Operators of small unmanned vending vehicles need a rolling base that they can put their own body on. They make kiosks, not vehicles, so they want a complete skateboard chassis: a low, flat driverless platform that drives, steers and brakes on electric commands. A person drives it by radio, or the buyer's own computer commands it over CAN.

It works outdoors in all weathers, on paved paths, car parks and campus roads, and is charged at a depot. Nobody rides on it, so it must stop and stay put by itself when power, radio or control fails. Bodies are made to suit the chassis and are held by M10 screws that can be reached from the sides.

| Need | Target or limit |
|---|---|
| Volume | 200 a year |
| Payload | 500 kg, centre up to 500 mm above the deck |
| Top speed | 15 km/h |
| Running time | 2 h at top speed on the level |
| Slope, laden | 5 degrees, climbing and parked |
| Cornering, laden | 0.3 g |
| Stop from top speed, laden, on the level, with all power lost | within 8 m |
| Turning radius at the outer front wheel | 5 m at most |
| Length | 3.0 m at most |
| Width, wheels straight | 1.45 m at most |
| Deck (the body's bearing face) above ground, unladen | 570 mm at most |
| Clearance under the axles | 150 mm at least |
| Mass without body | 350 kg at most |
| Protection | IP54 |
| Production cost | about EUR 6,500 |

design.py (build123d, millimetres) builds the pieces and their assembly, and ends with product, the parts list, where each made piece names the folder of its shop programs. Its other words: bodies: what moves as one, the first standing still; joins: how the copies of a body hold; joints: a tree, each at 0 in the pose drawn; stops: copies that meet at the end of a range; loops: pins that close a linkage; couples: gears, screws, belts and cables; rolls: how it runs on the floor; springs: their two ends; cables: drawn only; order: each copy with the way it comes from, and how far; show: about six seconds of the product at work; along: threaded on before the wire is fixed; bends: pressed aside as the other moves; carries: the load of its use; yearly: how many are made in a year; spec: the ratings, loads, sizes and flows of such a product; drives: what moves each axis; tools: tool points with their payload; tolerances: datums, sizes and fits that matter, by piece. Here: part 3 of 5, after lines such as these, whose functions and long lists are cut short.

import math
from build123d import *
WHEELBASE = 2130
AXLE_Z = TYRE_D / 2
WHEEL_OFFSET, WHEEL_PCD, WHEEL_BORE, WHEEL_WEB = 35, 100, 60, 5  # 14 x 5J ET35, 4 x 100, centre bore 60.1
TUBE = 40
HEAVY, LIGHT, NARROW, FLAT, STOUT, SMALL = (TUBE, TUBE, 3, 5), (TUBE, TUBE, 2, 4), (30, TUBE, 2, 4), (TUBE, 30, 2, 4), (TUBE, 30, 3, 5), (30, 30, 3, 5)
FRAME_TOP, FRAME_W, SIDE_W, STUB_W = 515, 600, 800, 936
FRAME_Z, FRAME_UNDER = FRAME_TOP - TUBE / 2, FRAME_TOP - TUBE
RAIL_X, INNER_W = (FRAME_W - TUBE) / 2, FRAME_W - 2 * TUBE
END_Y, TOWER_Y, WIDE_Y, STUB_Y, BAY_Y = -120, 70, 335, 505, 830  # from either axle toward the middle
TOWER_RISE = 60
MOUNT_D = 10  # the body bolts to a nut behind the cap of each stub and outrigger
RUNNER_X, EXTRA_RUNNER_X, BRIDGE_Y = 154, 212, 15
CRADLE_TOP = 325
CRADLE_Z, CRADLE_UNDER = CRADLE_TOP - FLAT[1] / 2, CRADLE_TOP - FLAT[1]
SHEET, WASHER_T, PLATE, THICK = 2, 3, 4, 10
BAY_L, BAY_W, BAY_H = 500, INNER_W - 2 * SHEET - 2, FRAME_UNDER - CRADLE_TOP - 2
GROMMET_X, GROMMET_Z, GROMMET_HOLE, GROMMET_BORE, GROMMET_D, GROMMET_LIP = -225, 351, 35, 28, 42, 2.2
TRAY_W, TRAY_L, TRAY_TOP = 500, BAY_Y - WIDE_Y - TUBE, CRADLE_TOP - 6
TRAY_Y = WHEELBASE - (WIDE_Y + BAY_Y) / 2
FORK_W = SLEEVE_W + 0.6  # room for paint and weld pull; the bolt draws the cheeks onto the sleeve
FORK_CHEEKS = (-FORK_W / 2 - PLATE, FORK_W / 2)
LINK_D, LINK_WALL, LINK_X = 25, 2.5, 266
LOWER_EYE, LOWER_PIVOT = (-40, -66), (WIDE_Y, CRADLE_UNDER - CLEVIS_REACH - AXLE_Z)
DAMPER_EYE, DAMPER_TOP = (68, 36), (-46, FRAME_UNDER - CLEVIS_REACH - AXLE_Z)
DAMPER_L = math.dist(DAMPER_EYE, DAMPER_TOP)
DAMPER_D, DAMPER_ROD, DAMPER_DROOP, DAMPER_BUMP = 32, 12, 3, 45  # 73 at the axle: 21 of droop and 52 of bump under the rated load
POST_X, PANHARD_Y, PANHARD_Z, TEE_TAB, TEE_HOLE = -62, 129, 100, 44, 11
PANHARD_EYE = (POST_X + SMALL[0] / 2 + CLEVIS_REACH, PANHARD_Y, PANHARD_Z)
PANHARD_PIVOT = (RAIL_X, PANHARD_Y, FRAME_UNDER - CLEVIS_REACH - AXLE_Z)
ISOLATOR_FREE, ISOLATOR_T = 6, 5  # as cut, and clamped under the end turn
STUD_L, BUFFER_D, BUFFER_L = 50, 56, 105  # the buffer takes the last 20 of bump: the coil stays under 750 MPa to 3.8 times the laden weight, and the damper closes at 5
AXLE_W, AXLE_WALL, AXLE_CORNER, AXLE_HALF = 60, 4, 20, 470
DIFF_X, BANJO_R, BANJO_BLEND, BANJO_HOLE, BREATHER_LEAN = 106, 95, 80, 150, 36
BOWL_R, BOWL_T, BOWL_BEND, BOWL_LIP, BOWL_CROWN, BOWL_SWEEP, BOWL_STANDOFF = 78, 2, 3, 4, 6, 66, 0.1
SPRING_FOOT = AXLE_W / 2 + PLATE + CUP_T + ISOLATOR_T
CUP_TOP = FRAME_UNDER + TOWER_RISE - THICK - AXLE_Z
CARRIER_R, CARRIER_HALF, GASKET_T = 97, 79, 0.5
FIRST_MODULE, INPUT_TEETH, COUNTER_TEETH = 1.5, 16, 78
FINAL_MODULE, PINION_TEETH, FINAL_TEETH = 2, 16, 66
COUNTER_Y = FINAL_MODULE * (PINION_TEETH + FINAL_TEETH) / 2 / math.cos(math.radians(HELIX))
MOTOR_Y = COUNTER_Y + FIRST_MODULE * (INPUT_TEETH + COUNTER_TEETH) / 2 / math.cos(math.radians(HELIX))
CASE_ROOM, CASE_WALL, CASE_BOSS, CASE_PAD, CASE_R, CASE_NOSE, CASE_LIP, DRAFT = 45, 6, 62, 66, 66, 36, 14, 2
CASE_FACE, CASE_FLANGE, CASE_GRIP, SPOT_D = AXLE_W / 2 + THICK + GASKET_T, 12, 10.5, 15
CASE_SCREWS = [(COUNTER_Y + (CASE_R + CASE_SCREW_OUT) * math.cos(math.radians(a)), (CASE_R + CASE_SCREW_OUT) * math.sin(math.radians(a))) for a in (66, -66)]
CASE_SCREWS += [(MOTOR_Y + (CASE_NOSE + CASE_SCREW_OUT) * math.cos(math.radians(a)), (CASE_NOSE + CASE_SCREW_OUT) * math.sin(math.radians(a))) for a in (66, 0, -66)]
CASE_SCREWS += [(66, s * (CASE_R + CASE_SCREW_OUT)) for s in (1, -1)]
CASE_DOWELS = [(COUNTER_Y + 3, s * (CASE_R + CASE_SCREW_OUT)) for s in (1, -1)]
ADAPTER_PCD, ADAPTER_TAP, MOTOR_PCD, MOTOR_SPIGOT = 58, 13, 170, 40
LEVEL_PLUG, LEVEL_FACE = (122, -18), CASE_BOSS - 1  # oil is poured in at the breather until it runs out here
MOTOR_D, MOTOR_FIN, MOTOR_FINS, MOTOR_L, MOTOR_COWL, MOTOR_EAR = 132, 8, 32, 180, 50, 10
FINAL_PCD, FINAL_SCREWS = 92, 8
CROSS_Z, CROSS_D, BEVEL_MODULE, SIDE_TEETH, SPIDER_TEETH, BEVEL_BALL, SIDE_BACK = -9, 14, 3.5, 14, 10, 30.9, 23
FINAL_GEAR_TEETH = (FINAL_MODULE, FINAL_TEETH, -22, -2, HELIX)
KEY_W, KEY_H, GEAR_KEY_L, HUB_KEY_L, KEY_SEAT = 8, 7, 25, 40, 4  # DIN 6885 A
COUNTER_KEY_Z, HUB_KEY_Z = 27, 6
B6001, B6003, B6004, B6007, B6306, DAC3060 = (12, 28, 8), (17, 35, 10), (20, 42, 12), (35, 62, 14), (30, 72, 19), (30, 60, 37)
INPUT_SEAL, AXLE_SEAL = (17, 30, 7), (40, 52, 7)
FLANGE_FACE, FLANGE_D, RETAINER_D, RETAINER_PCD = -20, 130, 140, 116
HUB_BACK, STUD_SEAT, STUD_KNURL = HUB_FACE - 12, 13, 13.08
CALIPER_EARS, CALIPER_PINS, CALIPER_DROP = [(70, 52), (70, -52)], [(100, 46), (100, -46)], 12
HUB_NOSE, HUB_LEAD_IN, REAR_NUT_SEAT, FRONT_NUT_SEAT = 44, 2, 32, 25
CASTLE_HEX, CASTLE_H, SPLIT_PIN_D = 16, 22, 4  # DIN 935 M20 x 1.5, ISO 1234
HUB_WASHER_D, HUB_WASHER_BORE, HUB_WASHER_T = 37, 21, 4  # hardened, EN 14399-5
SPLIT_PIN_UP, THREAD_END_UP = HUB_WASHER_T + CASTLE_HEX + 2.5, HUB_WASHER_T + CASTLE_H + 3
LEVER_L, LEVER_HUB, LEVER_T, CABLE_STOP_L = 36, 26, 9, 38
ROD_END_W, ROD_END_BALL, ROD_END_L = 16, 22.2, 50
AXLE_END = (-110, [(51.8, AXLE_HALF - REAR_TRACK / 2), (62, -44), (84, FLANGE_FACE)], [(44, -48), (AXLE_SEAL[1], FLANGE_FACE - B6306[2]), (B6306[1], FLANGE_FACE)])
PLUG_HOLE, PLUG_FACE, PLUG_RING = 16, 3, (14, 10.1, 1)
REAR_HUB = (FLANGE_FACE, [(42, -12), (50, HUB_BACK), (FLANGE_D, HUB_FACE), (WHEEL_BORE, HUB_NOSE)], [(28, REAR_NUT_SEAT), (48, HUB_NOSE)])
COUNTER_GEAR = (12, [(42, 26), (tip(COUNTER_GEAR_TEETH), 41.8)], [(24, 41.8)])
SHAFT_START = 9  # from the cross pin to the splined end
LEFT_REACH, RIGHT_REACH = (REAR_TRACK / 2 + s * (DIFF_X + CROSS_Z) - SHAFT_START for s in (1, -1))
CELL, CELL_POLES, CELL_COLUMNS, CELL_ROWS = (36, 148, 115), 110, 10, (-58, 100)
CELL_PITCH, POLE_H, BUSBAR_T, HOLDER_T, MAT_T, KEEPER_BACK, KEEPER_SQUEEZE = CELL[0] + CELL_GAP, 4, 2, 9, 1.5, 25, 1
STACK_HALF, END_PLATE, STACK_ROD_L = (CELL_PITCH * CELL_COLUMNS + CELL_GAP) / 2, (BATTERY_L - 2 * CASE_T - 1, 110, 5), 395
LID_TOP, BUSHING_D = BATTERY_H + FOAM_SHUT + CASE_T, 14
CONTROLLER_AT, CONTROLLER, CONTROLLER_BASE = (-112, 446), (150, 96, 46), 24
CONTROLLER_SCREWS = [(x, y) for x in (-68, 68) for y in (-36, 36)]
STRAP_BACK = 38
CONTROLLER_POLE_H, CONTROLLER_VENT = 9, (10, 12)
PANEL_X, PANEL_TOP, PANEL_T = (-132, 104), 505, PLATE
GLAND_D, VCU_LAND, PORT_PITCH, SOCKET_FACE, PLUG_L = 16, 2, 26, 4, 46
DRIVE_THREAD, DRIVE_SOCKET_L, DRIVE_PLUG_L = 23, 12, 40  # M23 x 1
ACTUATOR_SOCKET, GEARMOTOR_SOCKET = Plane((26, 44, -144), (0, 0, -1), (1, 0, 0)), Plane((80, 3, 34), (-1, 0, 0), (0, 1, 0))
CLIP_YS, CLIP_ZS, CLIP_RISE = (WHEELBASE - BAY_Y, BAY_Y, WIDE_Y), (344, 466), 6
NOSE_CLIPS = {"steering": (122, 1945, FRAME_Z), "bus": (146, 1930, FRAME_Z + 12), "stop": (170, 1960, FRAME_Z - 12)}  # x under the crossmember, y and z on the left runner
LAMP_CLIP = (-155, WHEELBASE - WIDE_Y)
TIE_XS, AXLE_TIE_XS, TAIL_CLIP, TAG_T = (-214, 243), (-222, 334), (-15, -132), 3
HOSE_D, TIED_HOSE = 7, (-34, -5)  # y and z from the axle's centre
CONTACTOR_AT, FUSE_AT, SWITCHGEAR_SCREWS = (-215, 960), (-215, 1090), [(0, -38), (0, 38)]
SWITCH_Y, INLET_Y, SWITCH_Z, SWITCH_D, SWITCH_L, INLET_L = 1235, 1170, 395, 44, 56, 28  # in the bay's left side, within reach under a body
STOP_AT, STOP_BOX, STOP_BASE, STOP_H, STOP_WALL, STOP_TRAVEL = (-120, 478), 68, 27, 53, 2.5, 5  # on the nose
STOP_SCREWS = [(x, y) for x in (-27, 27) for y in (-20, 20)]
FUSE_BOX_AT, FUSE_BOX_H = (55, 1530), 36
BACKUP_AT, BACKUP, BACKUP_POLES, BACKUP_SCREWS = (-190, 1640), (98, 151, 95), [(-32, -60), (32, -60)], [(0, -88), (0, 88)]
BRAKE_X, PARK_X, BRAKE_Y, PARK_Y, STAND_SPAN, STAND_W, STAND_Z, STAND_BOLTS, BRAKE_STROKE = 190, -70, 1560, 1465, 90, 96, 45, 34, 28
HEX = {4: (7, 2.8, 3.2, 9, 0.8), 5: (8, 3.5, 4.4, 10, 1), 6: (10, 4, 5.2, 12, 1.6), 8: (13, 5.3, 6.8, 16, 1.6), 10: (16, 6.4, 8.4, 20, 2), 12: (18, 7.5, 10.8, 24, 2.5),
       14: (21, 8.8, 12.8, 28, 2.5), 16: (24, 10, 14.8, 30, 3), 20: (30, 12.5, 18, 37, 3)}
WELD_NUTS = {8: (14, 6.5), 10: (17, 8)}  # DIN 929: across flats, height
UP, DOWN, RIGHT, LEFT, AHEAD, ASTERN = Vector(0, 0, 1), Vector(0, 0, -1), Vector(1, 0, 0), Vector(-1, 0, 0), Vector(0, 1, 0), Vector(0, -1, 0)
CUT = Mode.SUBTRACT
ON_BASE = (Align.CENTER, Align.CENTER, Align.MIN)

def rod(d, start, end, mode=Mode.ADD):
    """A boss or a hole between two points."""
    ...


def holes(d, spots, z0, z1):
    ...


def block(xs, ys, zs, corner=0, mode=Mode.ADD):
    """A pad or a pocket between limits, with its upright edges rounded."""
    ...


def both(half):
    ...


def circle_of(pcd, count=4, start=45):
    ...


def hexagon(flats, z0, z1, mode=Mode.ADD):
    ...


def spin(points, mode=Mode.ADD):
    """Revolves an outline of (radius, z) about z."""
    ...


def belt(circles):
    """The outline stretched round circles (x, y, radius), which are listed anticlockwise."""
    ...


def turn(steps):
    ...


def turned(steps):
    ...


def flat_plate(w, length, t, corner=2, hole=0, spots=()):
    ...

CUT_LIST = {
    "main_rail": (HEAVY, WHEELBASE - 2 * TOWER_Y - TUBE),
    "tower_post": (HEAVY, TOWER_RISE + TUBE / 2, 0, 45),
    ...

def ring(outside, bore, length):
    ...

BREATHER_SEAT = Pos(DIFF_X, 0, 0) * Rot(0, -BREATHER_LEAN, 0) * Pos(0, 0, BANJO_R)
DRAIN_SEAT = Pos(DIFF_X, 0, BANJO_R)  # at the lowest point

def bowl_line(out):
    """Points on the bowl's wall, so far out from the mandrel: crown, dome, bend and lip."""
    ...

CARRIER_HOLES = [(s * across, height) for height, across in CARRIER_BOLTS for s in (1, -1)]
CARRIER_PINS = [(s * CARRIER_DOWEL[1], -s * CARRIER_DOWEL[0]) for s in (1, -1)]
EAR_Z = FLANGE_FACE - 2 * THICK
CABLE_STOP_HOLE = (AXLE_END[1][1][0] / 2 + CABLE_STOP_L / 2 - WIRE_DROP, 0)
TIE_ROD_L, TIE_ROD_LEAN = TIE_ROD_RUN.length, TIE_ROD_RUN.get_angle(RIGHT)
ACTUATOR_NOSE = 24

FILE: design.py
def make_stop_base():
    half, inside = STOP_BOX / 2, STOP_BOX / 2 - STOP_WALL
    with BuildPart() as base:
        block(both(half), both(half), (0, STOP_BASE), 5)
        block(both(inside), both(inside), (STOP_WALL, STOP_BASE), 3, CUT)
        block((half - 7, half), both(12), (0, STOP_BASE))
        rod(GLAND_D, (0, 0, STOP_BASE / 2), (half, 0, STOP_BASE / 2), CUT)
        holes(4.5, STOP_SCREWS, 0, STOP_WALL)
    return base.part


def make_stop_lid():
    half, inside = STOP_BOX / 2, STOP_BOX / 2 - STOP_WALL
    with BuildPart() as lid:
        block(both(half), both(half), (STOP_BASE, STOP_H), 5)
        fillet(lid.edges().group_by(Axis.Z)[-1], 2)
        block(both(inside), both(inside), (STOP_BASE, STOP_H - STOP_WALL), 3, CUT)
        rod(29.5, (0, 0, STOP_BASE / 2), (0, 0, STOP_H + 11))  # collar and contact blocks
        holes(18.2, [(0, 0)], STOP_H, STOP_H + 11)
        holes(22.2, [(0, 0)], STOP_H - 3 - STOP_TRAVEL, STOP_H)
        holes(6, circle_of(78), STOP_H - 1.5, STOP_H)  # sunk lid screws
    return lid.part


def make_stop_button():
    with BuildPart() as button:
        spin([(0, -3), (11, -3), (11, 0), (9, 0), (9, 20), (20, 20), (20, 39), (0, 39)])
        fillet(button.edges().sort_by(Axis.Z)[-1], 9)
    return button.part


def side_unit(depth):
    """The flange of a switch or inlet, and its body behind the sheet."""
    extrude(belt([(0, 0, 28), (*SWITCHGEAR_SCREWS[1], 9)]), 6)
    mirror(about=Plane.XZ)
    rod(SWITCH_D, (0, 0, -depth), (0, 0, 0))
    holes(6.6, SWITCHGEAR_SCREWS, 0, 6)


def make_main_switch():
    with BuildPart() as switch:
        side_unit(SWITCH_L)
        Cylinder(13, 18, align=ON_BASE)
        block(both(24), both(4), (18, 38), 3)
    return switch.part


def make_charging_inlet():
    with BuildPart() as inlet:
        side_unit(INLET_L)
        turn((6, [(40, 14), (46, 22)], []))  # screw cap
    return inlet.part


def make_backup_battery():
    w, length, h = BACKUP
    with BuildPart() as battery:
        block(both(w / 2), both(length / 2), (0, h), 4)
        chamfer(battery.edges().group_by(Axis.Z)[0], 1.5)
        for x, y in BACKUP_POLES:
            rod(14, (x, y, h), (x, y, h + 8))
    return battery.part


def make_grommet():
    with BuildPart() as grommet:
        with Locations((0, 0, GROMMET_LIP / 2), (0, 0, -SHEET - GROMMET_LIP / 2)):
            Cylinder(GROMMET_D / 2, GROMMET_LIP)
        fillet(grommet.edges(), 0.4 * GROMMET_LIP)
        rod(GROMMET_HOLE, (0, 0, -SHEET), (0, 0, 0))
        holes(GROMMET_BORE, [(0, 0)], -SHEET - GROMMET_LIP, GROMMET_LIP)
        fillet(grommet.edges().filter_by(GeomType.CIRCLE).filter_by(lambda e: abs(e.radius - GROMMET_BORE / 2) < 0.01), 0.2 * GROMMET_LIP)
    return grommet.part


def make_contactor():
    with BuildPart() as contactor:
        block(both(14), both(47), (0, 6), 8)
        Cylinder(26, 62, align=ON_BASE)
        block(both(11), both(23), (62, 74), 8)  # cover over both studs
        holes(6.6, SWITCHGEAR_SCREWS, 0, 6)
    return contactor.part


def make_main_fuse():
    with BuildPart() as fuse:
        block(both(18), both(47), (0, 6), 5)
        block(both(18), both(28), (6, 40), 5)
        block(both(19), both(29), (40, 54), 6)  # cover over the studs
        holes(6.6, SWITCHGEAR_SCREWS, 0, 6)
    return fuse.part


def make_fuse_box():
    with BuildPart() as box:
        block(both(14), both(47), (0, 6), 5)
        block(both(36), both(29), (0, FUSE_BOX_H), 5)
        holes(6.6, SWITCHGEAR_SCREWS, 0, 6)
    return box.part


STICKS = [(-14, -45), (-14, 45)]


def make_transmitter():
    with BuildPart() as case:
        block(both(66), both(86), (0, 46), 22)
        fillet(case.edges().group_by(Axis.Z)[-1] + case.edges().group_by(Axis.Z)[0], 7)
        holes(46, STICKS, 42, 46)
        block((20, 54), both(42), (44.5, 46), 3, CUT)
        for y in (-62, -40, 40, 62):
            rod(4, (-52, y, 42), (-62, y, 62))  # mode and stop switches
    return case.part


def make_transmitter_stick():
    with BuildPart() as stick:
        spin([(0, 0), (12, 0), (8, 5), (2.5, 7), (2.5, 18), (4.5, 18), (4.5, 32), (0, 32)])
    return stick.part


def make_transmitter_grip():
    return flat_plate(86, 32, 2, 9)


def make_transmitter_screen():
    return flat_plate(33, 83, 1, 3)


def make_cable_tie():
    with BuildPart() as tie:
        block(both(TUBE / 2 + 1.2), both(TUBE / 2 + 1.2), both(2.4), LIGHT[3] + 1.2)
        block((-TUBE / 2 - 6, -TUBE / 2), (8, 15), both(3.5))
        block(both(TUBE / 2), both(TUBE / 2), both(4), LIGHT[3], CUT)
    return tie.part


def make_axle_tie():
    """Round the housing and the brake hose behind it."""
    corner = AXLE_W / 2 - AXLE_CORNER
    loop = lambda out: belt([(corner, corner, AXLE_CORNER + out), (-corner, corner, AXLE_CORNER + out), (*TIED_HOSE, HOSE_D / 2 + out),
                             (-corner, -corner, AXLE_CORNER + out), (corner, -corner, AXLE_CORNER + out)])
    with BuildPart() as tie:
        extrude(loop(1.2), 2.4, both=True)
        block((-10, -3), (AXLE_W / 2, AXLE_W / 2 + 6), both(3.5))
        block((-7, -5.8), (AXLE_W / 2, AXLE_W / 2 + 28), both(2.4))  # tail
        extrude(loop(0), 4, both=True, mode=CUT)
    return tie.part


def make_hose_ferrule():
    return ring(HOSE_D + 3, HOSE_D, 18)


def make_hose_sleeve():
    return turned((0, [(HOSE_D + 6, 4), (HOSE_D + 4, 24)], [(HOSE_D, 24)]))


def make_cable_tag():
    return flat_plate(32, 15, TAG_T, 1)


# ======== Standard fasteners

def make_hex_bolt(d, length):
    with BuildPart() as bolt:
        hexagon(HEX[d][0], 0, HEX[d][1])
        rod(d, (0, 0, -length), (0, 0, 0))
    return bolt.part


def make_cap_screw(d, length):
    head, key = {3: (5.5, 2.5), 4: (7, 3), 5: (8.5, 4), 6: (10, 5), 8: (13, 6)}[d]
    with BuildPart() as screw:
        Cylinder(head / 2, d, align=ON_BASE)
        rod(d, (0, 0, -length), (0, 0, 0))
        hexagon(key, 0.45 * d, d, CUT)
    return screw.part


def make_countersunk_screw(d, length):
    with BuildPart() as screw:
        spin([(0, -length), (d / 2, -length), (d / 2, -0.62 * d), (1.12 * d, 0), (0, 0)])
        hexagon(5, -3.5, 0, CUT)
    return screw.part


def make_set_screw(d, length):
    with BuildPart() as screw:
        rod(d, (0, 0, -length), (0, 0, 0))
        hexagon(d / 2, -6, 0, CUT)
    return screw.part


def make_nut(d, locking=True):
    flats, _, height, *_ = HEX[d]
    with BuildPart() as nut:
        hexagon(flats, 0, height if locking else d / 2)
        if locking:
            rod(0.9 * flats, (0, 0, height), (0, 0, height + max(1.8, 0.3 * d)))
        holes(d, [(0, 0)], 0, 2 * d)
    return nut.part


def make_weld_nut(d):
    flats, height = WELD_NUTS[d]
    with BuildPart() as nut:
        hexagon(flats, 0, height)
        holes(d, [(0, 0)], 0, height)
    return nut.part


def make_hub_washer():
    return ring(HUB_WASHER_D, HUB_WASHER_BORE, HUB_WASHER_T)


def make_castle_nut():
    with BuildPart() as nut:
        hexagon(HEX[20][0], 0, CASTLE_HEX)
        Cylinder(14, CASTLE_H, align=ON_BASE)
        holes(20, [(0, 0)], 0, CASTLE_H)
        with Locations(*[Location((0, 0, CASTLE_HEX), angle) for angle in (0, 60, 120)]):
            Box(40, SPLIT_PIN_D + 0.5, CASTLE_H, align=ON_BASE, mode=CUT)
    return nut.part


def make_split_pin():
    """Along x, with its legs opened."""
    d = SPLIT_PIN_D - 0.4
    with BuildPart() as pin:
        rod(d, (-16, 0, 0), (15, 0, 0))
        for s in (1, -1):
            rod(d / 2, (-14.6, s * 0.7, 0), (-19, s * 9, 0))
        rod(7.4, (17.7, 0, -1.9), (17.7, 0, 1.9))
        holes(3.7, [(17.7, 0)], -2, 2)
    return pin.part


def make_washer(d):
    return ring(HEX[d][3], d + 1, HEX[d][4])


# ======== Parts list

S235, S355, DC01, C45, STAINLESS = "mild steel S235", "structural steel S355", "steel DC01", "steel C45", "stainless steel 304"
GEAR_STEEL, SHAFT_STEEL, ALUMINIUM = "case-hardening steel 16MnCr5", "alloy steel 42CrMo4", "aluminium 6061-T6"
WHITE, GREY, BLACK = "#e4e7e6 paint", "#c9ced2 paint", "#141619 paint"
PIECES = {}


def made(material, finish, *names, **more):
    for name in names:
        PIECES[name] = {"folder": name.lower().replace(" ", "_"), "material": material, "finish": finish, **more}


def bought(name, unit, material, finish, grams, *threads, **more):
    PIECES[name] = {"bought": unit, "material": material, "finish": finish, "grams": grams, **({"threads": list(threads)} if threads else {}), **more}


def thread(d, pitch, start, end, male=False):
    return {"male": male, "d": d, "pitch": pitch, "from": list(start), "to": list(end)}


def socket_thread(seat):
    return thread(DRIVE_THREAD, 1, seat.origin, seat.offset(DRIVE_SOCKET_L).origin, True)


made(S355, WHITE, "Main rail", "Tower post", "Tower top", "Cradle post")
made(S235, WHITE, "Crossmember", "Outrigger", "Side rail", "Stub", "Runner", "Damper runner", "Bridge", "Cradle bar", "Cradle rail", "Bay rail",
     "Tube cap", "Cradle cap", "Cup pad", "Clevis", "Equipment tray", "Controller strap", "Electronics panel", "Actuator stand", "Stand tie", "Backup pan", "Stop plate")
made(S235, GREY, "Bay tub", "Bay side", "Switch side")
made(DC01, WHITE, "Spring cup")
made(DC01, BLACK, "Axle cup", folder="spring_cup")
made(S235, BLACK, "Axle clevis", folder="clevis")
made(DC01, BLACK, "Bowl")
made(S235, BLACK, "Panhard post", "Panhard arm", "Lower link", "Upper link", "Panhard rod", "Link eye", "Seat pad", "Rear hanger", "Front hanger", "Hanger web",
     "Rear damper cheek", "Front damper cheek", "Rear link cheek", "Front link cheek", "Arm cap", "Housing half", "Plug boss", "Rack saddle", "Saddle cap",
     "Carrier ring", "Axle flange", "Bearing retainer", "Tee tab", "Motor adapter", "Rack plate", "Lower housing half", "Banjo cheek", "Cable stop")
made(S355, BLACK, "Spring dog", "Front beam", "Axle end", "Kingpin boss", "Knuckle", "Knuckle plate", "Steering arm")
made(S235, "zinc steel", "Cable yoke", "Hub spacer", "Gear spacer", "Backup bar")
made(C45, "zinc steel", "Rear hub", "Front hub", "Ball spacer")
made(C45, "steel", "Differential case", "Differential cover", "Seal collar", "Rack")
made(SHAFT_STEEL, "blackened steel", "Left half shaft", "Right half shaft", "Kingpin", "Spindle")
made(GEAR_STEEL, "steel", "Cross pin", "Final gear", "Countershaft", "Counter gear", "Input shaft", "Steering pinion")
made("aluminium A356", BLACK, "Left reducer case", "Right reducer case")
made(ALUMINIUM, "aluminium", "Pinion housing", "Rack tube", "End plate")
made(ALUMINIUM, WHITE, "Control case")
made("phosphor bronze", "bronze", "Kingpin bush", "Rack bush")
made("acetal (POM)", "black plastic", "Spring guide", "Rack pad")
made("spring steel", BLACK, "Coil spring")
made("spring steel", "steel", "Pad spring")
made("rubber EPDM", "black rubber", "Spring isolator", "Cell holder", "Cell mat")
made("foam", "black rubber", "Case gasket", "Cell pad")
made("card", "grey card", "Carrier gasket")
made(STAINLESS, "stainless steel", "Battery case", "Battery end", "Battery lid", "Battery foot", "Lid pad")
made("copper", "copper", "Busbar", "Row busbar")
made("FR4", "green plastic", "Control board")

WHEEL = "steel wheel 14 x 5J ET35, 4 x 100, with tubeless tyre 165/60 R14"
MOTOR = "permanent magnet synchronous motor 60 V 3000 W, 12 N m to 2400 rpm, top speed 3000 rpm, with encoder, thermistor and spring-applied brake 20 N m, IP54"
BUSH = "bonded rubber ball bush 12 x 32 x 40"
DAMPER = "hydraulic damper 12 kN s/m with blow-off at 2.5 kN, bump and rebound stops, stroke 48"
BEVELS = "forged differential bevel gear set, module 3.5, 10 and 14 teeth"
CALIPER = "sliding disc brake caliper with pads, 34 mm piston"
GEARMOTOR = "steering worm gear motor 12 V 220 W, 40 rpm, 30 N m, with CAN driver, stop input and angle encoder"
ACTUATOR = "electric cylinder linear actuator 12 V 200 W, 1500 N, stroke 28, with holding brake, encoder, CAN driver and stop input"
MASTER = "tandem brake master cylinder 19 mm with reservoir"
CONTROLLER_UNIT = "motor controller 48-72 V 150 A with precharge and CAN, IP54"
TRANSMITTER = "2.4 GHz radio transmitter with stop switch"
STOP_STATION = "emergency stop station 68 x 68, 40 mm head, 2 NC, M16 entry"
ROD_END = "tie rod end M12 with a lined ball, bore 12"
bought("Tyre", WHEEL, "rubber", "#2b2a28 rubber", 6000)
bought("Rim", WHEEL, "steel", BLACK, 6800)

bought("Wheel stud", "knurled wheel stud M12 x 1.5 x 40, class 10.9", "steel", "zinc steel", 45, thread(12, 1.5, (0, 0, 12), (0, 0, 40), True))
bought("Wheel nut", "cone seat wheel nut M12 x 1.5", "steel", "zinc steel", 25, thread(12, 1.5, (0, 0, -3), (0, 0, 14)))
bought("Hub washer", "hardened washer EN 14399-5 M20, 21 x 37 x 4, 300 HV", "hardened steel", "zinc steel", 23)
bought("Castle nut", "castle nut DIN 935 M20 x 1.5", "steel", "zinc steel", 72, thread(20, 1.5, (0, 0, 0), (0, 0, CASTLE_H)))
bought("Split pin", "split pin 4 x 40 of half-round wire, its legs opened after fitting", "mild steel", "zinc steel", 3.5, set=True)
bought("Circlip", "internal circlip DIN 472 60 x 2", "spring steel", "blackened steel", 11, flexible=True)
bought("Brake disc", "brake disc 230 x 10, 4 x 100", "cast iron", "steel", 2900)
bought("Caliper", CALIPER, "aluminium", "#b4b1a6 paint", 1500)
bought("Caliper boot", CALIPER, "rubber", "black rubber", 15)
bought("Parking lever", CALIPER, "steel", "blackened steel", 110)
bought("Brake tee", "brake line tee M10 x 1", "steel", "zinc steel", 50)
bought("Motor shell", MOTOR, "aluminium", "aluminium", 3600)
bought("Motor stator", MOTOR, "steel", "copper", 6800)
bought("Motor rotor", MOTOR, "steel", "steel", 4400)
bought("Motor brake", MOTOR, "steel", "zinc steel", 2200)
bought("Motor cowl", MOTOR, "aluminium", BLACK, 550)
bought("Motor terminal box", MOTOR, "PA6-GF30", "black plastic", 200)
bought("Bush rubber", BUSH, "rubber", "black rubber", 45)
bought("Bush sleeve", BUSH, "steel", "zinc steel", 55)
bought("Damper body", DAMPER, "steel", BLACK, 400)
bought("Damper rod", DAMPER, "steel", "chrome", 230)
bought("Guide stud", "weld stud M10 x 50", "mild steel", "blackened steel", 28, thread(10, 1.5, (0, 0, 18), (0, 0, STUD_L), True))
bought("Bump buffer", "rubber bump buffer 56 x 105, 70 Shore A, on a steel base with an M10 nut", "rubber", "black rubber", 290, thread(10, 1.5, (0, 0, 0), (0, 0, 18)))
bought("Side gear", BEVELS, "hardened steel", "steel", 130)
bought("Spider gear", BEVELS, "hardened steel", "steel", 60)
bought("Thrust washer", "thrust washer 34 x 44 x 1", "bronze", "bronze", 5)
bought("Spider washer", "spherical thrust washer for a differential pinion, 14 x 22 x 2", "bronze", "bronze", 4)
bought("Gear key", "parallel key DIN 6885 A 8 x 7 x 25", "steel", "steel", 10)
bought("Hub key", "parallel key DIN 6885 A 8 x 7 x 40", "steel", "steel", 17)
bought("Input seal", "rotary shaft seal 17 x 30 x 7, type A, nbr", "rubber", "black rubber", 8)
bought("Axle seal", "rotary shaft seal 40 x 52 x 7, type A, nbr", "rubber", "black rubber", 16)
bought("Sealing cap", "sealing end cap 22 x 7, steel cup covered in nbr", "rubber", "black rubber", 5)
bought("Breather", "axle breather M10 x 1", "steel", "zinc steel", 18, thread(10, 1, (0, 0, 0), (0, 0, -8), True))
for name in ("Drain plug", "Level plug"):
    bought(name, "screw plug DIN908 M10x1, steel, hexagon socket 5", "steel", "zinc steel", 7.3, thread(10, 1, (0, 0, 0), (0, 0, -8), True))
bought("Sealing ring", "flat sealing ring DIN 7603 10 x 14 x 1, copper, for M10", "copper", "copper", 0.7)
bought("Grease nipple", "grease nipple M6, DIN 71412 A, straight", "steel", "zinc steel", 3.1, thread(6, 1, (0, 0, 0), (0, 0, -5.5), True))
bought("Rack mount", "split rubber rack mount 35 x 45 x 10", "rubber", "black rubber", 7)
bought("Steering gearmotor", GEARMOTOR, "aluminium", BLACK, 2600, socket_thread(GEARMOTOR_SOCKET))
bought("Steering worm wheel", GEARMOTOR, "steel", "bronze", 260)
bought("Tie rod socket", "inner tie rod with axial ball joint M12", "steel", "steel", 100, thread(12, 1.75, (0, 0, 0), (0, 0, -14), True))
bought("Tie rod", "inner tie rod with axial ball joint M12", "steel", "blackened steel", 220, thread(12, 1.75, (TIE_ROD_L - ROD_END_L - 20, 0, 0), (TIE_ROD_L - ROD_END_L + 18, 0, 0), True))
bought("Rod end", ROD_END, "zinc steel", "zinc steel", 81, thread(12, 1.75, (-ROD_END_L, 0, 0), (22 - ROD_END_L, 0, 0)))
bought("Rod end ball", ROD_END, "bearing steel", "chrome", 26)
bought("Rack bellows", "steering rack bellows 36 x 206 with two ear clamps", "rubber", "black rubber", 60)
bought("Actuator case", ACTUATOR, "aluminium", BLACK, 1700, socket_thread(ACTUATOR_SOCKET))
bought("Actuator rod", ACTUATOR, "stainless steel", "chrome", 170, thread(8, 1.25, (0, 0, ACTUATOR_NOSE), (0, 0, ACTUATOR_NOSE - 20)))
bought("Master cylinder", MASTER, "aluminium", "aluminium", 450)
bought("Master piston", MASTER, "steel", "zinc steel", 190, thread(8, 1.25, (0, 0, ACTUATOR_NOSE - STAND_SPAN), (0, 0, ACTUATOR_NOSE - STAND_SPAN - 14), True))
bought("Brake reservoir", MASTER, "PP", "#e8e4d8 plastic", 220)
bought("Cell", "prismatic LiFePO4 battery cell 3.2 V 50 Ah", "aluminium", "#2f6fb5 plastic", 1250,
       *[thread(6, 1, (0, y, CELL[2] + POLE_H), (0, y, CELL[2] + POLE_H - 10)) for y in both(CELL_POLES / 2)])
bought("Battery manager", "BMS protection module 20S LiFePO4 150 A with thermistor", "aluminium", "#b02a24 paint", 350)
BUSHING_THREAD = thread(BUSHING_D, 1.5, (0, 0, 0), (0, 0, -12), True)
bought("Battery terminal", "feed-through battery terminal M8, 200 A, with sealing washer, a cover at each end and a side outlet for the leads", "PA6-GF30", "#c0281e plastic", 45, BUSHING_THREAD)
bought("Battery gauge", "battery gauge 72 V with fused lead and sealing washer", "ABS", "black plastic", 80, BUSHING_THREAD)
bought("Lid gasket", "self-adhesive EPDM foam sealing tape 10 x 3", "foam", "black rubber", 7)
bought("Cell keeper", "self-adhesive EPDM rubber strip 20 x 35, cut to length", "rubber", "black rubber", 250)
bought("Stack rod", "threaded rod M5 x 395, class 8.8, in heat-shrink sleeve", "steel", "zinc steel", 52,
       *[thread(5, 0.8, (0, 0, s * STACK_HALF), (0, 0, s * STACK_ROD_L / 2), True) for s in (1, -1)])
bought("Weld stud", "weld stud M4 x 8, stainless", "stainless steel", "stainless steel", 0.8, thread(4, 0.7, (0, 0, 1), (0, 0, 8), True))
bought("Battery handle", "folding chest handle 100 mm", "stainless steel", "chrome", 160)
bought("Cable lug", "cable lug 16 mm2, M6", "copper", "zinc steel", 10)
bought("Controller base", CONTROLLER_UNIT, "aluminium", BLACK, 900)
bought("Controller cover", CONTROLLER_UNIT, "PA6-GF30", "#2c4a94 plastic", 600)
bought("Controller pole", CONTROLLER_UNIT, "brass", "brass", 15, thread(6, 1, (0, 0, CONTROLLER_POLE_H), (0, 0, 0)))
bought("Controller vent", CONTROLLER_UNIT, "PA6", "black plastic", 2)
bought("Receiver", "2.4 GHz radio receiver 12 V with two aerials, CAN and a stop relay", "ABS", "#15181e plastic", 320)
bought("Converter", "DC-DC converter 72 V to 12 V 600 W, set to 13.8 V", "aluminium", BLACK, 750)
bought("Contactor", "sealed DC contactor 200 A with terminal cover, coil 12 V 6 W", "PA6-GF30", "black plastic", 430)
bought("Main fuse", "fuse 100 A 80 V and auxiliary fuse 15 A in a covered holder", "PA6-GF30", "black plastic", 200)
bought("Fuse box", "sealed fuse box 12 V with main relay and earth bar: 60, 60, 30, 25, 25, 15, 10 and 5 A", "PA6-GF30", "black plastic", 240)
bought("Main switch", "battery isolator switch 80 V 200 A with key, auxiliary contact and terminal cover, IP65", "PA6-GF30", "#c0281e plastic", 210)
bought("Charging inlet", "charging socket 80 V 15 A with screw cap, IP65", "PA6-GF30", "black plastic", 110)
bought("Backup battery", "sealed lead-acid AGM battery 12 V 12 Ah, 151 x 98 x 95, with terminal covers", "lead-acid battery", "black plastic", 3600)
bought("Stop base", STOP_STATION, "ABS", "grey plastic", 50, thread(GLAND_D, 1.5, (STOP_BOX / 2, 0, STOP_BASE / 2), (STOP_BOX / 2 - 7, 0, STOP_BASE / 2)))
bought("Stop lid", STOP_STATION, "ABS", "yellow plastic", 70)
bought("Stop button", STOP_STATION, "PA6", "red plastic", 20)
bought("Panel socket", "panel socket M12 A, 5 poles, 4 A, M16 x 1.5, with sealing ring and a lead to a keyed board plug", "brass", "nickel", 21,
       thread(GLAND_D, 1.5, (0, 0, 0), (0, 0, -15), True), thread(12, 1, (0, 0, SOCKET_FACE), (0, 0, -5)))
bought("Cable plug", "overmoulded plug M12 A, 5 poles, 4 A, IP67", "PA6", "black plastic", 23, thread(12, 1, (0, 0, 0), (0, 0, -8.5), True))
bought("Socket cap", "screw cap for an M12 socket, IP67", "PA6", "black plastic", 2, thread(12, 1, (0, 0, 0), (0, 0, -7), True))
bought("Drive plug", "keyed circular cable plug M23, 2 x 30 A and 8 signal contacts, with a seal for three cables", "zinc", "nickel", 95, thread(DRIVE_THREAD, 1, (0, 0, -9), (0, 0, 0)))
bought("Cable adjuster", "Bowden cable adjuster M8 x 28", "steel", "zinc steel", 13, thread(8, 1.25, (0, 0, 12), (0, 0, -16), True))
bought("Cable nipple", "swaged stepped nipple for 2.5 mm brake wire", "steel", "zinc steel", 2.5)
bought("Harness clip", "weld-on harness clip 10 mm", "mild steel", WHITE, 4)
bought("Hose clip", "weld-on harness clip 10 mm", "mild steel", BLACK, 4)
bought("Gland", "cable gland M16 x 1.5 with sealing ring, for a 5 mm cable", "PA6", "black plastic", 9, thread(16, 1.5, (0, 0, 0), (0, 0, -7), True))
bought("Board spacer", "nylon spacer 3.2 x 6 x 5.5", "PA6", "white plastic", 0.2)
bought("Grommet", "rubber grommet for a 35 mm hole, 35 x 28, 2 mm panel", "rubber", "black rubber", 5.3, flexible=True)
bought("Transmitter", TRANSMITTER, "ABS", "#e6e3dc plastic", 620)
bought("Transmitter stick", TRANSMITTER, "aluminium", "#a01858 paint", 8)
bought("Transmitter grip", TRANSMITTER, "TPE", "#6f706b plastic", 8)
bought("Transmitter screen", TRANSMITTER, "PC", "#9aa098 plastic", 8)
bought("Cable tie", "cable tie 4.8 x 200", "PA6", "black plastic", 1, flexible=True)
bought("Axle tie", "cable tie 4.8 x 250", "PA6", "black plastic", 1.5, flexible=True)
bought("Hose ferrule", "crimped ferrule of a 7 mm brake hose", "steel", "zinc steel", 6)
bought("Hose sleeve", "rubber chafing sleeve for a 7 mm brake hose", "rubber", "black rubber", 2)
bought("Cable tag", "cable marker tag 32 x 15", "PA6", "#19c9a0 plastic", 1)
for number in (6001, 6003, 6004):
    for part in ("inner", "outer"):
        PIECES[f"Bearing {number} {part} ring"] = {"bought": f"BEARING {number}"}  # sealed, 2RS, in the steering gear
for number, sizes, grams in ((6007, B6007, 150), (6306, B6306, 350)):
    for part, share in (("inner", 0.3), ("outer", 0.7)):
        bought(f"Bearing {number} {part} ring", "ball bearing {} 2RS, {} x {} x {}".format(number, *sizes), "bearing steel", "steel", grams * share)
for part, grams in (("inner", 160), ("outer", 260)):
    bought(f"Bearing DAC3060 {part} ring", "double-row angular contact wheel bearing DAC30600037 2RS, 30 x 60 x 37", "bearing steel", "steel", grams)
for d, pitch, grams in ((8, 1.25, 5), (10, 1.5, 10)):
    bought(f"Weld nut M{d}", f"weld nut DIN 929 M{d}", "mild steel", WHITE, grams, thread(d, pitch, (0, 0, 0), (0, 0, WELD_NUTS[d][1])))
THREAD_LOCKED = ["Bolt M6x10", "Bolt M8x25", "Bolt M10x20", "Cap screw M3x10", "Cap screw M4x6", "Cap screw M5x16", "Cap screw M5x40",
                 "Cap screw M6x20", "Cap screw M8x20", "Cap screw M8x25", "Cap screw M8x40", "Countersunk screw M8x20", "Set screw M8x10", "Set screw M16x12"]
LOCKING = {**dict.fromkeys(THREAD_LOCKED, ", thread lock"), "Cap screw M4x8": ", nylon patch"}  # a liquid lock would crack the receiver's case
STANDARDS = {"Bolt": "ISO4017", "Cap screw": "ISO4762", "Countersunk screw": "ISO10642", "Set screw": "ISO4026", "Lock nut": "ISO10511", "Jam nut": "ISO4035",
             "Washer": "ISO7089", "Dowel": "ISO2338"}


# ======== Where each copy goes, what it is joined to, and in which order

PLACES, BODIES, JOINS, GROUPS = {}, {"frame": []}, [], []
JOINTS, LOOPS, COUPLES, STOPS, SPRINGS, BENDS, DRIVES = [], [], [], [], [], [], []
REAR, FRONT = Pos(0, 0, AXLE_Z), Pos(0, WHEELBASE, AXLE_Z) * Rot(0, 0, 180)
ENDS = {"rear": REAR, "front": FRONT}
DAMPER_XS = {"rear": (-RUNNER_X, EXTRA_RUNNER_X), "front": (-RUNNER_X, RUNNER_X)}
OVER = Rot(180, 0, 0)


def at(origin, z, x=None):
    return Location(Plane(origin, x_dir=x, z_dir=z))


def lying(centre, run, top=UP):
    """The place of a tube that runs this way."""
    return at(centre, top, run.cross(top))


def way(place, direction=UP):
    return (place * Pos(direction)).position - place.position


def listed(vector):
    return [round(v, 4) + 0 for v in vector]


def hand(place):
    return "right" if place.position.X > 0 else "left"


class Bench:
    """Steps of assembly: those of the chassis itself, or of a group that is built aside."""

    def __init__(self, name, body):
        self.name, self.body, self.steps = name, body, []

    def copy(self, piece, place, body=None, **joins):
        kind, _, size = piece.rpartition(" ")
        if kind in STANDARDS:
            piece += LOCKING.get(piece, "")
            PIECES[piece] = {"bought": f"{STANDARDS[kind]} {size}", "finish": "steel" if kind == "Dowel" else "zinc steel"}
        PLACES.setdefault(piece, []).append(place)
        name = f"{piece}-{len(PLACES[piece])}"
        BODIES.setdefault(body or self.body, []).append(name)
        JOINS.extend([name, other, how] for how, others in joins.items() for other in ([others] if isinstance(others, str) else others))
        return name

    def put(self, names, source, travel=80):
        move = {"path": [listed(leg) for leg in source]} if isinstance(source, list) else {"from": listed(source), "travel": travel}
        self.steps.append({"put": names, **(move if self.steps else {})})
        return names

    def fit(self, piece, place, source=None, travel=80, **more):
        """One copy; it comes from its own +z unless told otherwise."""
        return self.fit_all(piece, [place], source, travel, **more)[0]

    def fit_all(self, piece, places, source=None, travel=80, **more):
        return self.put([self.copy(piece, place, **more) for place in places], way(places[0]) if source is None else source, travel)

    def take(self, group, source, travel=80):
        GROUPS.append({"group": group.name, "steps": group.steps})
        self.put(["@" + group.name], source, travel)

    def bearing(self, number, place, inner, outer, source=None, travel=80, shaft=(), seat=()):
        rings = [self.copy(f"Bearing {number} inner ring", place, inner, press=shaft), self.copy(f"Bearing {number} outer ring", place, outer, press=seat)]
        return self.put(rings, way(place) if source is None else source, travel)

    def bolt_eye(self, eye, aside, body):
        """A nut, held in from the open side, and a bolt from the eye's +z through both cheeks."""
        self.fit("Lock nut M12", eye * OVER * Pos(0, 0, FORK_W / 2 + PLATE), aside, body=body)
        self.fit("Bolt M12x65", eye * Pos(0, 0, FORK_W / 2 + PLATE), [way(eye) * 68, aside * 60], body=body)


def joint(name, kind, on, moves, place, direction=UP, **more):
    JOINTS.append({"name": name, "type": kind, "on": on, "moves": moves, "at": listed(place.position), "axis": listed(way(place, direction)), **more})


def pattern(place, spots, z=0, turned_over=False):
    return [place * Pos(x, y, z) * (OVER if turned_over else Location()) for x, y in spots]


def body_mount(bench, place, tube):
    mount = Bench(f"mount on {tube}", "frame")
    mount.fit(f"Weld nut M{MOUNT_D}", place * OVER, weld=mount.fit("Tube cap", place))
    bench.take(mount, way(place))
    JOINS.append([*mount.steps[0]["put"], tube, "weld"])


def nose_clips(lead):
    x, y, z = NOSE_CLIPS[lead]
    return at((x, WHEELBASE - WIDE_Y, FRAME_UNDER), DOWN, RIGHT), at((NARROW[0] / 2 - RUNNER_X, y, z), RIGHT, DOWN if z < FRAME_Z else UP)


def weld_frame(bench):
    ends = [Location(), Pos(0, WHEELBASE, 0) * Rot(0, 0, 180)]
    middle = lambda x, z: Pos(x, WHEELBASE / 2, z)
    first = bench.fit("Main rail", middle(-RAIL_X, FRAME_Z))
    wide, bay = ([bench.fit("Crossmember", end * lying((0, y, FRAME_Z), RIGHT), weld=first) for end in ends] for y in (WIDE_Y, BAY_Y))
    rails = {-1: first, 1: bench.fit("Main rail", middle(RAIL_X, FRAME_Z), weld=wide + bay)}
    outriggers, bars, damper_tops = {-1: [], 1: []}, {WIDE_Y: [], BAY_Y: []}, []
    for name, end, facing, cross in zip(ENDS, ends, (1, -1), wide):
        corners = []
        for s in (-1, 1):
            x, z = s * RAIL_X, FRAME_UNDER + CUT_LIST["tower_post"][1] / 2
            inner = bench.fit("Tower post", end * lying((x, TOWER_Y, z), UP, AHEAD), UP, 120, weld=rails[s * facing])
            top = bench.fit("Tower top", end * Pos(x, (TOWER_Y + END_Y) / 2, FRAME_Z + TOWER_RISE), weld=inner)
            pad = bench.fit("Cup pad", end * Pos(x, 0, FRAME_UNDER + TOWER_RISE) * OVER * Rot(0, 0, 45), travel=100, weld=top)
            seat = ENDS[name] * Pos(x, 0, CUP_TOP) * OVER
            bench.fit("Guide stud", seat, weld=pad)
            bench.fit("Spring cup", seat, weld=pad)
            corners.append(bench.fit("Tower post", end * lying((x, END_Y, z), UP, ASTERN), weld=top))
            outrigger = bench.fit("Outrigger", end * lying((s * (FRAME_W + CUT_LIST["outrigger"][1]) / 2, WIDE_Y, FRAME_Z), RIGHT), weld=rails[s * facing])
            body_mount(bench, end * at((s * (SIDE_W / 2 - PLATE), WIDE_Y, FRAME_Z), RIGHT * s, AHEAD), outrigger)
            outriggers[s * facing].append(outrigger)
        last = bench.fit("Crossmember", end * lying((0, END_Y, FRAME_Z), RIGHT), travel=120, weld=corners)
        runners = {x: bench.fit("Runner" if abs(x) == RUNNER_X else "Damper runner", end * Pos(x, (WIDE_Y + END_Y) / 2, FRAME_Z), travel=120, weld=[last, cross])
                   for x in sorted({*both(RUNNER_X), *DAMPER_XS[name]})}
        if name == "front":
            bench.fit("Bridge", end * lying((0, BRIDGE_Y, FRAME_Z), RIGHT), travel=120, weld=list(runners.values()))
        else:
            bench.fit("Harness clip", at((*TAIL_CLIP, FRAME_UNDER), DOWN, ASTERN), weld=last)
        damper_tops += [(end * at((x, DAMPER_TOP[0], FRAME_UNDER), DOWN, RIGHT), runners[x]) for x in DAMPER_XS[name]]
        bench.fit("Clevis", end * at((RAIL_X, PANHARD_Y, FRAME_UNDER), DOWN, AHEAD), weld=rails[facing])
        for y in bars:
            posts = [bench.fit("Cradle post", end * lying((s * RAIL_X, y, (FRAME_UNDER + CRADLE_TOP) / 2), UP, AHEAD), DOWN, weld=rails[s * facing]) for s in (-1, 1)]
            bars[y].append(bench.fit("Cradle bar", end * lying((0, y, CRADLE_Z), RIGHT), DOWN, weld=posts))
            for s in (-1, 1):
                bench.fit("Cradle cap", end * at((s * FRAME_W / 2, y, CRADLE_Z), RIGHT * s, AHEAD), weld=bars[y][-1])
        bench.fit_all("Cradle rail", [end * Pos(x, (WIDE_Y + BAY_Y) / 2, CRADLE_Z) for x in both(RAIL_X)], DOWN, weld=[bars[WIDE_Y][-1], bars[BAY_Y][-1]])
        bench.fit_all("Clevis", [end * at((x, WIDE_Y, CRADLE_UNDER), DOWN, RIGHT) for x in both(LINK_X)], weld=bars[WIDE_Y][-1])
    for s in (-1, 1):
        side = bench.fit("Side rail", middle(s * (SIDE_W - TUBE) / 2, FRAME_Z), travel=120, weld=outriggers[s])
        for y in (STUB_Y, WHEELBASE - STUB_Y):
            stub = bench.fit("Stub", lying((s * (SIDE_W + CUT_LIST["stub"][1]) / 2, y, FRAME_Z), RIGHT), RIGHT * s, weld=side)
            body_mount(bench, at((s * (STUB_W / 2 - PLATE), y, FRAME_Z), RIGHT * s, AHEAD), stub)
    bench.fit_all("Bay rail", [middle(x, CRADLE_Z) for x in both(RAIL_X)], DOWN, weld=bars[BAY_Y])
    bench.fit("Bay tub", middle(0, CRADLE_TOP), AHEAD, 1000, weld=bars[BAY_Y])
    for s in (-1, 1):
        posts = [f"Cradle post-{k + 1}" for k, p in enumerate(PLACES["Cradle post"]) if s * p.position.X > 0 and abs(p.position.Y - WHEELBASE / 2) < BAY_L]
        bench.fit("Bay side" if s > 0 else "Switch side", at((s * INNER_W / 2, WHEELBASE / 2, CRADLE_TOP + BAY_H / 2), LEFT * s, AHEAD), AHEAD, 520, weld=posts)
    bench.fit("Stop plate", STOP * Pos(0, 0, -THICK), weld=last)
    for place, runner in damper_tops:
        bench.fit("Clevis", place, weld=runner)
    for name, end, bar in zip(ENDS, ends, bars[WIDE_Y]):
        bench.fit("Clevis", end * Pos(DAMPER_XS[name][1], WIDE_Y, CRADLE_TOP), way(end, ASTERN), weld=bar)
    tray = bench.fit("Equipment tray", Pos(0, TRAY_Y, TRAY_TOP - SHEET), DOWN, weld=[bars[WIDE_Y][1], bars[BAY_Y][1]])
    bench.fit("Backup pan", Pos(*BACKUP_AT, TRAY_TOP), travel=260, weld=tray)
    for x, y in ((BRAKE_X, BRAKE_Y), (PARK_X, PARK_Y)):
        stand = bench.fit("Actuator stand", Pos(x, y, TRAY_TOP), travel=260, weld=tray)
        for s in (1, -1):
            bench.fit_all("Weld nut M8", [at((x + u, y + s * (STAND_SPAN / 2 - PLATE), TRAY_TOP + STAND_Z), ASTERN * s, UP) for u in both(STAND_BOLTS)], UP, 260, weld=stand)
        bench.fit_all("Stand tie", [at((x + s * STAND_W / 2, y, TRAY_TOP + STAND_Z), RIGHT * s, AHEAD) for s in (1, -1)], UP, 260, weld=stand)
    for k, post in enumerate((p.position for p in PLACES["Cradle post"]), 1):
        if round(post.Y) in CLIP_YS:
            s = math.copysign(1, post.X)
            bench.fit_all("Harness clip", [at((s * FRAME_W / 2, post.Y, z), RIGHT * s, UP) for z in CLIP_ZS], travel=30, weld=f"Cradle post-{k}")
    for lead in NOSE_CLIPS:
        for clip, tube in zip(nose_clips(lead), (wide[1], runners[RUNNER_X])):
            bench.fit("Harness clip", clip, [way(clip) * 30, ASTERN * 60, UP * 200], weld=tube)
    bench.fit("Harness clip", at((*LAMP_CLIP, FRAME_UNDER), DOWN, RIGHT), [DOWN * 30, ASTERN * 60, UP * 200], weld=wide[1])
    bench.fit("Electronics panel", PANEL * Pos(0, 0, -PANEL_T), UP, 260, weld=[tray, wide[1]])
    bench.fit_all("Controller strap", [Pos(CONTROLLER_AT[0] + x, CONTROLLER_AT[1] - STRAP_BACK, CRADLE_TOP) for x, _ in CONTROLLER_SCREWS[::2]], AHEAD, weld=bars[WIDE_Y][0])


def weld_brackets(bench, name, upper, lower, hanger):
    """Spring seats, link hangers, damper cheeks and the Panhard post of one axle."""
    end = ENDS[name]
    for s in (-1, 1):
        pad = bench.fit("Seat pad", end * Pos(s * RAIL_X, 0, AXLE_W / 2), weld=upper)
        for piece in ("Guide stud", "Axle cup"):
            bench.fit(piece, end * Pos(s * RAIL_X, 0, AXLE_W / 2 + PLATE), weld=pad)
        cheeks = bench.fit_all(hanger, [end * at((s * LINK_X + x, 0, 0), RIGHT, AHEAD) for x in FORK_CHEEKS], DOWN, weld=lower)
        bench.fit("Hanger web", end * Pos(s * LINK_X, -38, -31) * Rot(61, 0, 0), weld=cheeks)
    for piece, x in zip(("damper cheek", "link cheek"), DAMPER_XS[name]):
        for u in FORK_CHEEKS:
            on_banjo = name == "rear" and 0 < x + u < x
            bench.fit("Banjo cheek" if on_banjo else f"{name.capitalize()} {piece}", end * at((x + u, 0, 0), RIGHT, AHEAD), way(end, AHEAD), weld=sorted({upper, lower}))
    post = bench.fit("Panhard post", end * lying((POST_X, 0, (PANHARD_Z + AXLE_W / 2) / 2), UP, ASTERN), UP, weld=upper)
    arm = bench.fit("Panhard arm", end * Pos(POST_X, CUT_LIST["panhard_arm"][1] / 2, PANHARD_Z), weld=post)
    bench.fit("Axle clevis", end * at((POST_X + SMALL[0] / 2, PANHARD_Y, PANHARD_Z), RIGHT, AHEAD), weld=arm)
    bench.fit("Arm cap", end * at((POST_X, CUT_LIST["panhard_arm"][1], PANHARD_Z), AHEAD, RIGHT), weld=arm)
    bench.fit("Tee tab", end * TEE * Pos(-TEE_HOLE, 0, -THICK), weld=post)


def dress_axle(bench, name):
    """After painting: the brake tee, spring guides, dampers and all links but the upper one."""
    end = ENDS[name]
    bench.fit("Brake tee", end * TEE)
    bench.fit("Cap screw M6x20", end * TEE * Pos(0, 0, 12))
    for s, x in zip((-1, 1), DAMPER_XS[name]):
        floor = end * Pos(s * RAIL_X, 0, SPRING_FOOT - ISOLATOR_T)
        bench.fit("Spring guide", floor)
        bench.fit("Spring isolator", floor)
        low = eye_frame(end, (x, *DAMPER_EYE), (x, *DAMPER_TOP), RIGHT * s)
        high, title = low * Pos(DAMPER_L, 0, 0), f"{name} {hand(low)} damper"
        damper = Bench(title, title)
        body, piston = damper.put([damper.copy("Damper body", low), damper.copy("Damper rod", low, title + " rod")], UP)
        press_bush(damper, low, body, title, bench.body)
        press_bush(damper, high, piston, title + " rod", "frame")
        bench.take(damper, UP, 150)
        bench.bolt_eye(low, way(end, (0, 0.6, 0.8)), bench.body)
        FRAME_EYES[name].append((high * OVER, way(end, ASTERN)))
        joint(title + " eye", "ball", bench.body, title, low, RIGHT)
        joint(f"{name} {hand(low)} suspension", "slide", title, title + " rod", low * Pos(DAMPER_L / 2, 0, 0), LEFT, range=[-DAMPER_DROOP, DAMPER_BUMP])
        STOPS.extend({"joint": JOINTS[-1]["name"], "at": limit, "between": [piston, body]} for limit in JOINTS[-1]["range"])
        close_loop(title + " rod", "frame", high)
    for piece, eye, pivot, pin in [("Lower link", (s * LINK_X, *LOWER_EYE), (s * LINK_X, *LOWER_PIVOT), RIGHT * s) for s in (-1, 1)] + [("Panhard rod", PANHARD_EYE, PANHARD_PIVOT, AHEAD)]:
        link, low = build_link(name, piece, eye, pivot, pin)
        aside = DOWN if piece == "Lower link" else UP
        bench.take(link, aside, 120)
        bench.bolt_eye(low if piece == "Lower link" else low * OVER, aside, bench.body)


def eye_frame(end, eye, toward, pin):
    return end * at(eye, pin, Vector(toward) - Vector(eye))


def press_bush(bench, place, eye, outer, inner):
    bench.put([bench.copy("Bush rubber", place, outer, press=eye), bench.copy("Bush sleeve", place, inner)], way(place))


def close_loop(one, other, place):
    LOOPS.append({"between": [one, other], "type": "ball", "at": listed(place.position), "axis": listed(way(place))})


def build_link(name, piece, eye, pivot, pin):
    low, axle = eye_frame(ENDS[name], eye, pivot, pin), f"{name} axle"
    high = low * Pos(math.dist(eye, pivot), 0, 0)
    title = f"{name} {hand(low)} lower link" if piece == "Lower link" else f"{name} {piece.lower()}"
    link = Bench(title, title)
    eyes = link.fit_all("Link eye", [low, high], weld=link.fit(piece, low))
    press_bush(link, low, eyes[0], title, axle)
    press_bush(link, high, eyes[1], title, "frame")
    FRAME_EYES[name].append((high * OVER, way(ENDS[name], ASTERN)) if piece == "Upper link" else (high, DOWN if piece == "Lower link" else way(ENDS[name], RIGHT)))
    joint(title + " pivot", "ball", "frame", title, high, RIGHT)
    if any(j["moves"] == axle for j in JOINTS):
        close_loop(title, axle, low)
    else:
        joint(title + " eye", "ball", title, axle, low, RIGHT)
    return link, low


def build_reducer():
    gears = GEARBOX
    case = Bench("differential", "differential")
    shell = case.fit("Differential case", gears)
    sides = {}
    case.fit("Thrust washer", CROSS * Pos(0, 0, SIDE_BACK), LEFT)
    sides["right"] = case.fit("Side gear", CROSS, LEFT, body="right rear wheel")
    spiders = []
    for s, title in ((1, "first spider"), (-1, "second spider")):
        seat = CROSS * at((0, 0, 0), RIGHT * s, AHEAD)
        case.fit("Spider washer", seat, [way(seat, DOWN) * 3, LEFT * 80])
        spiders.append(case.fit("Spider gear", seat, [way(seat, DOWN) * 3 + LEFT * 5, LEFT * 80], body=title))
    case.fit("Cross pin", CROSS * at((0, 0, 0), RIGHT, UP), travel=100, press=shell)
    sides["left"] = case.fit("Side gear", CROSS * OVER, LEFT, body="left rear wheel")
    case.fit("Thrust washer", CROSS * OVER * Pos(0, 0, SIDE_BACK))
    cover = case.fit("Differential cover", gears, LEFT)
    final = case.fit("Final gear", gears, travel=100)
    case.fit_all("Cap screw M8x40", pattern(gears, circle_of(FINAL_PCD, FINAL_SCREWS), FINAL_GEAR_TEETH[3]))
    counter_turn = 180 / PINION_TEETH
    second = gears * Pos(COUNTER_Y, 0, 0) * Rot(0, 0, counter_turn)
    counter = Bench("countershaft", "countershaft")
    shaft = counter.fit("Countershaft", second)
    counter.fit("Gear key", second * Pos(COUNTER_GEAR[2][0][0] / 2 - KEY_SEAT, 0, COUNTER_KEY_Z), way(second, RIGHT))
    wheel = counter.fit("Counter gear", second)
    counter.fit("Gear spacer", second * Pos(0, 0, CASE_ROOM - WASHER_T))
    drive = Bench("input shaft", "motor rotor")
    pinion = drive.fit("Input shaft", INPUT)
    for flip, journal in ((Location(), shell), (OVER, cover)):
        case.bearing(6007, gears * flip * Pos(0, 0, CASE_ROOM), case.body, "rear axle", shaft=journal)
        counter.bearing(6004, second * flip * Pos(0, 0, CASE_ROOM), counter.body, "rear axle", shaft=shaft)
        drive.bearing(6003, INPUT * flip * Pos(0, 0, CASE_ROOM), drive.body, "rear axle", shaft=pinion)
    reducer = Bench("reducer", "rear axle")
    for group in (case, counter, drive):
        reducer.take(group, AHEAD, 150)
    left = Bench("left reducer half", "rear axle")
    half = left.fit("Left reducer case", gears * OVER)
    left.fit_all("Dowel 6x12", pattern(gears, CASE_DOWELS, -6), press=half)
    reducer.take(left, LEFT, 120)
    reducer.fit("Right reducer case", gears)  # on a film of flange sealant, which is not drawn
    reducer.fit_all("Cap screw M6x20", pattern(gears, CASE_SCREWS, THICK))
    reducer.fit("Input seal", gears * Pos(MOTOR_Y, 0, 2 - CASE_PAD), LEFT, press=half)
    reducer.fit("Sealing ring", gears * Pos(*LEVEL_PLUG, LEVEL_FACE))
    reducer.fit("Level plug", gears * Pos(*LEVEL_PLUG, LEVEL_FACE + PLUG_RING[2]))
    joint("rear drive", "hinge", "rear axle", "differential", gears)
    joint("countershaft", "hinge", "rear axle", "countershaft", second)
    joint("motor", "hinge", "rear axle", "motor rotor", INPUT)
    joint("differential action", "hinge", "differential", "left rear wheel", CROSS)
    joint("right half shaft", "hinge", "differential", "right rear wheel", CROSS)
    COUPLES.append({"follows": "countershaft", "drive": "rear drive", "ratio": -FINAL_TEETH / PINION_TEETH, "between": [shaft, final]})
    COUPLES.append({"follows": "motor", "drive": "countershaft", "ratio": -COUNTER_TEETH / INPUT_TEETH, "between": [pinion, wheel]})
    for s, title, spider in zip((1, -1), ("first spider", "second spider"), spiders):
        joint(title, "hinge", "differential", title, CROSS, RIGHT * s)
        COUPLES.append({"follows": title, "drive": "differential action", "ratio": SIDE_TEETH / SPIDER_TEETH, "between": [spider, sides["left"]]})
    COUPLES.append({"follows": "right half shaft", "drive": "first spider", "ratio": -SPIDER_TEETH / SIDE_TEETH, "between": [sides["right"], spiders[0]]})
    return reducer


def studded_hub(piece, place, body, **joins):
    hub = Bench(body + " hub", body)
    name = hub.fit(piece, place, **joins)
    hub.fit_all("Wheel stud", pattern(place, circle_of(WHEEL_PCD), HUB_BACK), way(place, DOWN), press=name)
    HUBS[body] = place
    return hub, name


def lock_hub(bench, seat, body):
    bench.fit("Hub washer", seat, body=body)
    bench.fit("Castle nut", seat * Pos(0, 0, HUB_WASHER_T), body=body)  # tightened to 150 N m
    bench.fit("Split pin", seat * Pos(0, 0, SPLIT_PIN_UP), way(seat, RIGHT), 45, body=body)


def parking_lever(wheel):
    return at((wheel * Pos(100, 0, -56)).position, way(wheel, DOWN), DOWN)


def parking_wire(wheel):
    """The lever's eye, and the face of the sheath's stop ahead of it."""
    eye = (parking_lever(wheel) * Pos(LEVER_L, 0, LEVER_HUB + LEVER_T / 2)).position
    return at(eye + ASTERN * 6, ASTERN), at((eye.X, THICK / 2, eye.Z), AHEAD, UP)


def fit_brake(bench, place, wheel, carrier, parking):
    bench.fit("Brake disc", HUBS[wheel], body=wheel)
    parts = [bench.copy("Caliper", place, carrier)] + [bench.copy("Caliper boot", p, carrier) for p in pattern(place, CALIPER_PINS, -56, True)]
    if parking:
        lever, title = parking_lever(place), f"{hand(place)} parking lever"
        parts.append(bench.copy("Parking lever", lever, title))
        joint(title, "hinge", carrier, title, Pos(lever.position), RIGHT)
        COUPLES.append({"follows": title, "drive": "parking brake", "ratio": math.degrees(1 / LEVER_L), "cable": True})
    bench.put(parts, way(place, RIGHT))
    bench.fit_all("Bolt M10x20", pattern(place, CALIPER_EARS, EAR_Z, True), [way(place, DOWN) * 66, way(place, RIGHT) * 200], body=carrier)

def build_rear_axle():
    axle = Bench("rear axle", "rear axle")
    upper = axle.fit("Housing half", REAR)
    halves = [upper, axle.fit("Lower housing half", REAR * OVER, weld=upper)]
    ring_place = REAR * at((DIFF_X, AXLE_W / 2, 0), AHEAD, RIGHT)
    carrier = axle.fit("Carrier ring", ring_place, weld=halves)  # sealed by a fillet inside the banjo before the bowl goes on, and welded in the groove outside
    axle.fit("Bowl", REAR * at((DIFF_X, -AXLE_W / 2 - bowl_line(0)[2][-1].Y - BOWL_STANDOFF, 0), AHEAD), ASTERN, weld=halves)
    for place in REAR_ENDS:
        end = axle.fit("Axle end", place, weld=halves)
        axle.fit("Axle flange", place * Pos(0, 0, FLANGE_FACE - THICK), weld=end)
        axle.fit("Cable stop", parking_wire(place)[1] * Pos(-CABLE_STOP_HOLE[0], 0, -THICK), DOWN, weld=end)
    weld_brackets(axle, "rear", *halves, "Rear hanger")
    ports = {"Breather": REAR * BREATHER_SEAT, "Drain plug": REAR * OVER * DRAIN_SEAT}
    for port, half in zip(ports.values(), halves):
        axle.fit("Plug boss", port, weld=half)
    for piece, port in ports.items():
        axle.fit("Sealing ring", port * Pos(0, 0, PLUG_FACE), travel=30)
        axle.fit(piece, port * Pos(0, 0, PLUG_FACE + PLUG_RING[2]), travel=30)
    axle.fit_all("Dowel 6x12", pattern(ring_place, CARRIER_PINS, THICK - 6), press=carrier)
    axle.fit("Carrier gasket", ring_place * Pos(0, 0, THICK), travel=200)
    axle.take(build_reducer(), AHEAD, 250)
    axle.fit_all("Cap screw M8x20", pattern(ring_place, CARRIER_HOLES, THICK + GASKET_T + CASE_GRIP), travel=25)
    pad = GEARBOX * OVER * Pos(MOTOR_Y, 0, CASE_PAD)
    axle.fit("Motor adapter", pad, travel=60)
    axle.fit_all("Countersunk screw M8x20", pattern(pad, circle_of(ADAPTER_PCD), THICK), travel=40)
    flange = pad * Pos(0, 0, THICK)
    parts = [axle.copy(piece, flange) for piece in ("Motor stator", "Motor shell", "Motor brake", "Motor cowl")]
    parts += [axle.copy("Motor terminal box", TERMINAL_BOX), axle.copy("Motor rotor", INPUT * OVER * Pos(0, 0, CASE_PAD + THICK), "motor rotor")]
    axle.put(parts, [LEFT * 36, AHEAD * 250])
    axle.fit_all("Cap screw M8x20", pattern(flange, circle_of(MOTOR_PCD), MOTOR_EAR), travel=25)
    dress_axle(axle, "rear")
    # 12 N m through 20.1 : 1 at 95 %; a laden climb of 5 degrees takes 226. The motor's brake gives 400 at the wheels
    DRIVES.append({"joint": "rear drive", "by": [parts[0], parts[-1]], "rated": 229, "peak": 455, "speed": 890, "brake": True})
    for place, side, reach, inner, k in zip(REAR_ENDS, ("Left", "Right"), (LEFT_REACH, RIGHT_REACH), (CROSS * OVER, CROSS), (1, 2)):
        wheel, start = f"{side.lower()} rear wheel", inner * Pos(0, 0, SHAFT_START)
        centre = start * Pos(0, 0, reach)
        axle.fit("Axle seal", place * Pos(0, 0, AXLE_END[2][0][1] + AXLE_SEAL[2]) * OVER, way(place), press=f"Axle end-{k}")
        shaft = Bench(f"{side.lower()} half shaft", wheel)
        bar = shaft.fit(f"{side} half shaft", start)
        shaft.fit("Seal collar", centre, travel=130, press=bar)
        shaft.bearing(6306, centre * Pos(0, 0, FLANGE_FACE - B6306[2]), wheel, "rear axle", travel=110, shaft=bar)
        axle.take(shaft, way(place), reach + 20)
        axle.fit("Bearing retainer", place * Pos(0, 0, FLANGE_FACE), travel=100)
        axle.fit_all("Bolt M10x30", pattern(place, circle_of(RETAINER_PCD), FLANGE_FACE + PLATE))
        for nut in pattern(place, circle_of(RETAINER_PCD), FLANGE_FACE - THICK, True):
            axle.fit("Lock nut M10", nut)
        axle.fit("Hub key", centre * Pos(REAR_HUB[2][0][0] / 2 - KEY_SEAT, 0, HUB_KEY_Z), way(centre, RIGHT), body=wheel)
        axle.take(studded_hub("Rear hub", centre, wheel, press=bar)[0], way(centre), 100)  # shrunk on at 200 C: the fit carries the torque and the key backs it
        lock_hub(axle, centre * Pos(0, 0, REAR_NUT_SEAT), wheel)
        fit_brake(axle, place, wheel, "rear axle", parking=True)
        eye, stop = parking_wire(place)
        axle.fit("Jam nut M8", stop)
        axle.fit("Cable adjuster", stop, travel=30)
        axle.fit("Jam nut M8", stop * Pos(0, 0, -THICK) * OVER, travel=20)
        axle.fit("Cable nipple", eye, travel=10, body=f"{hand(place)} parking lever")
    return axle
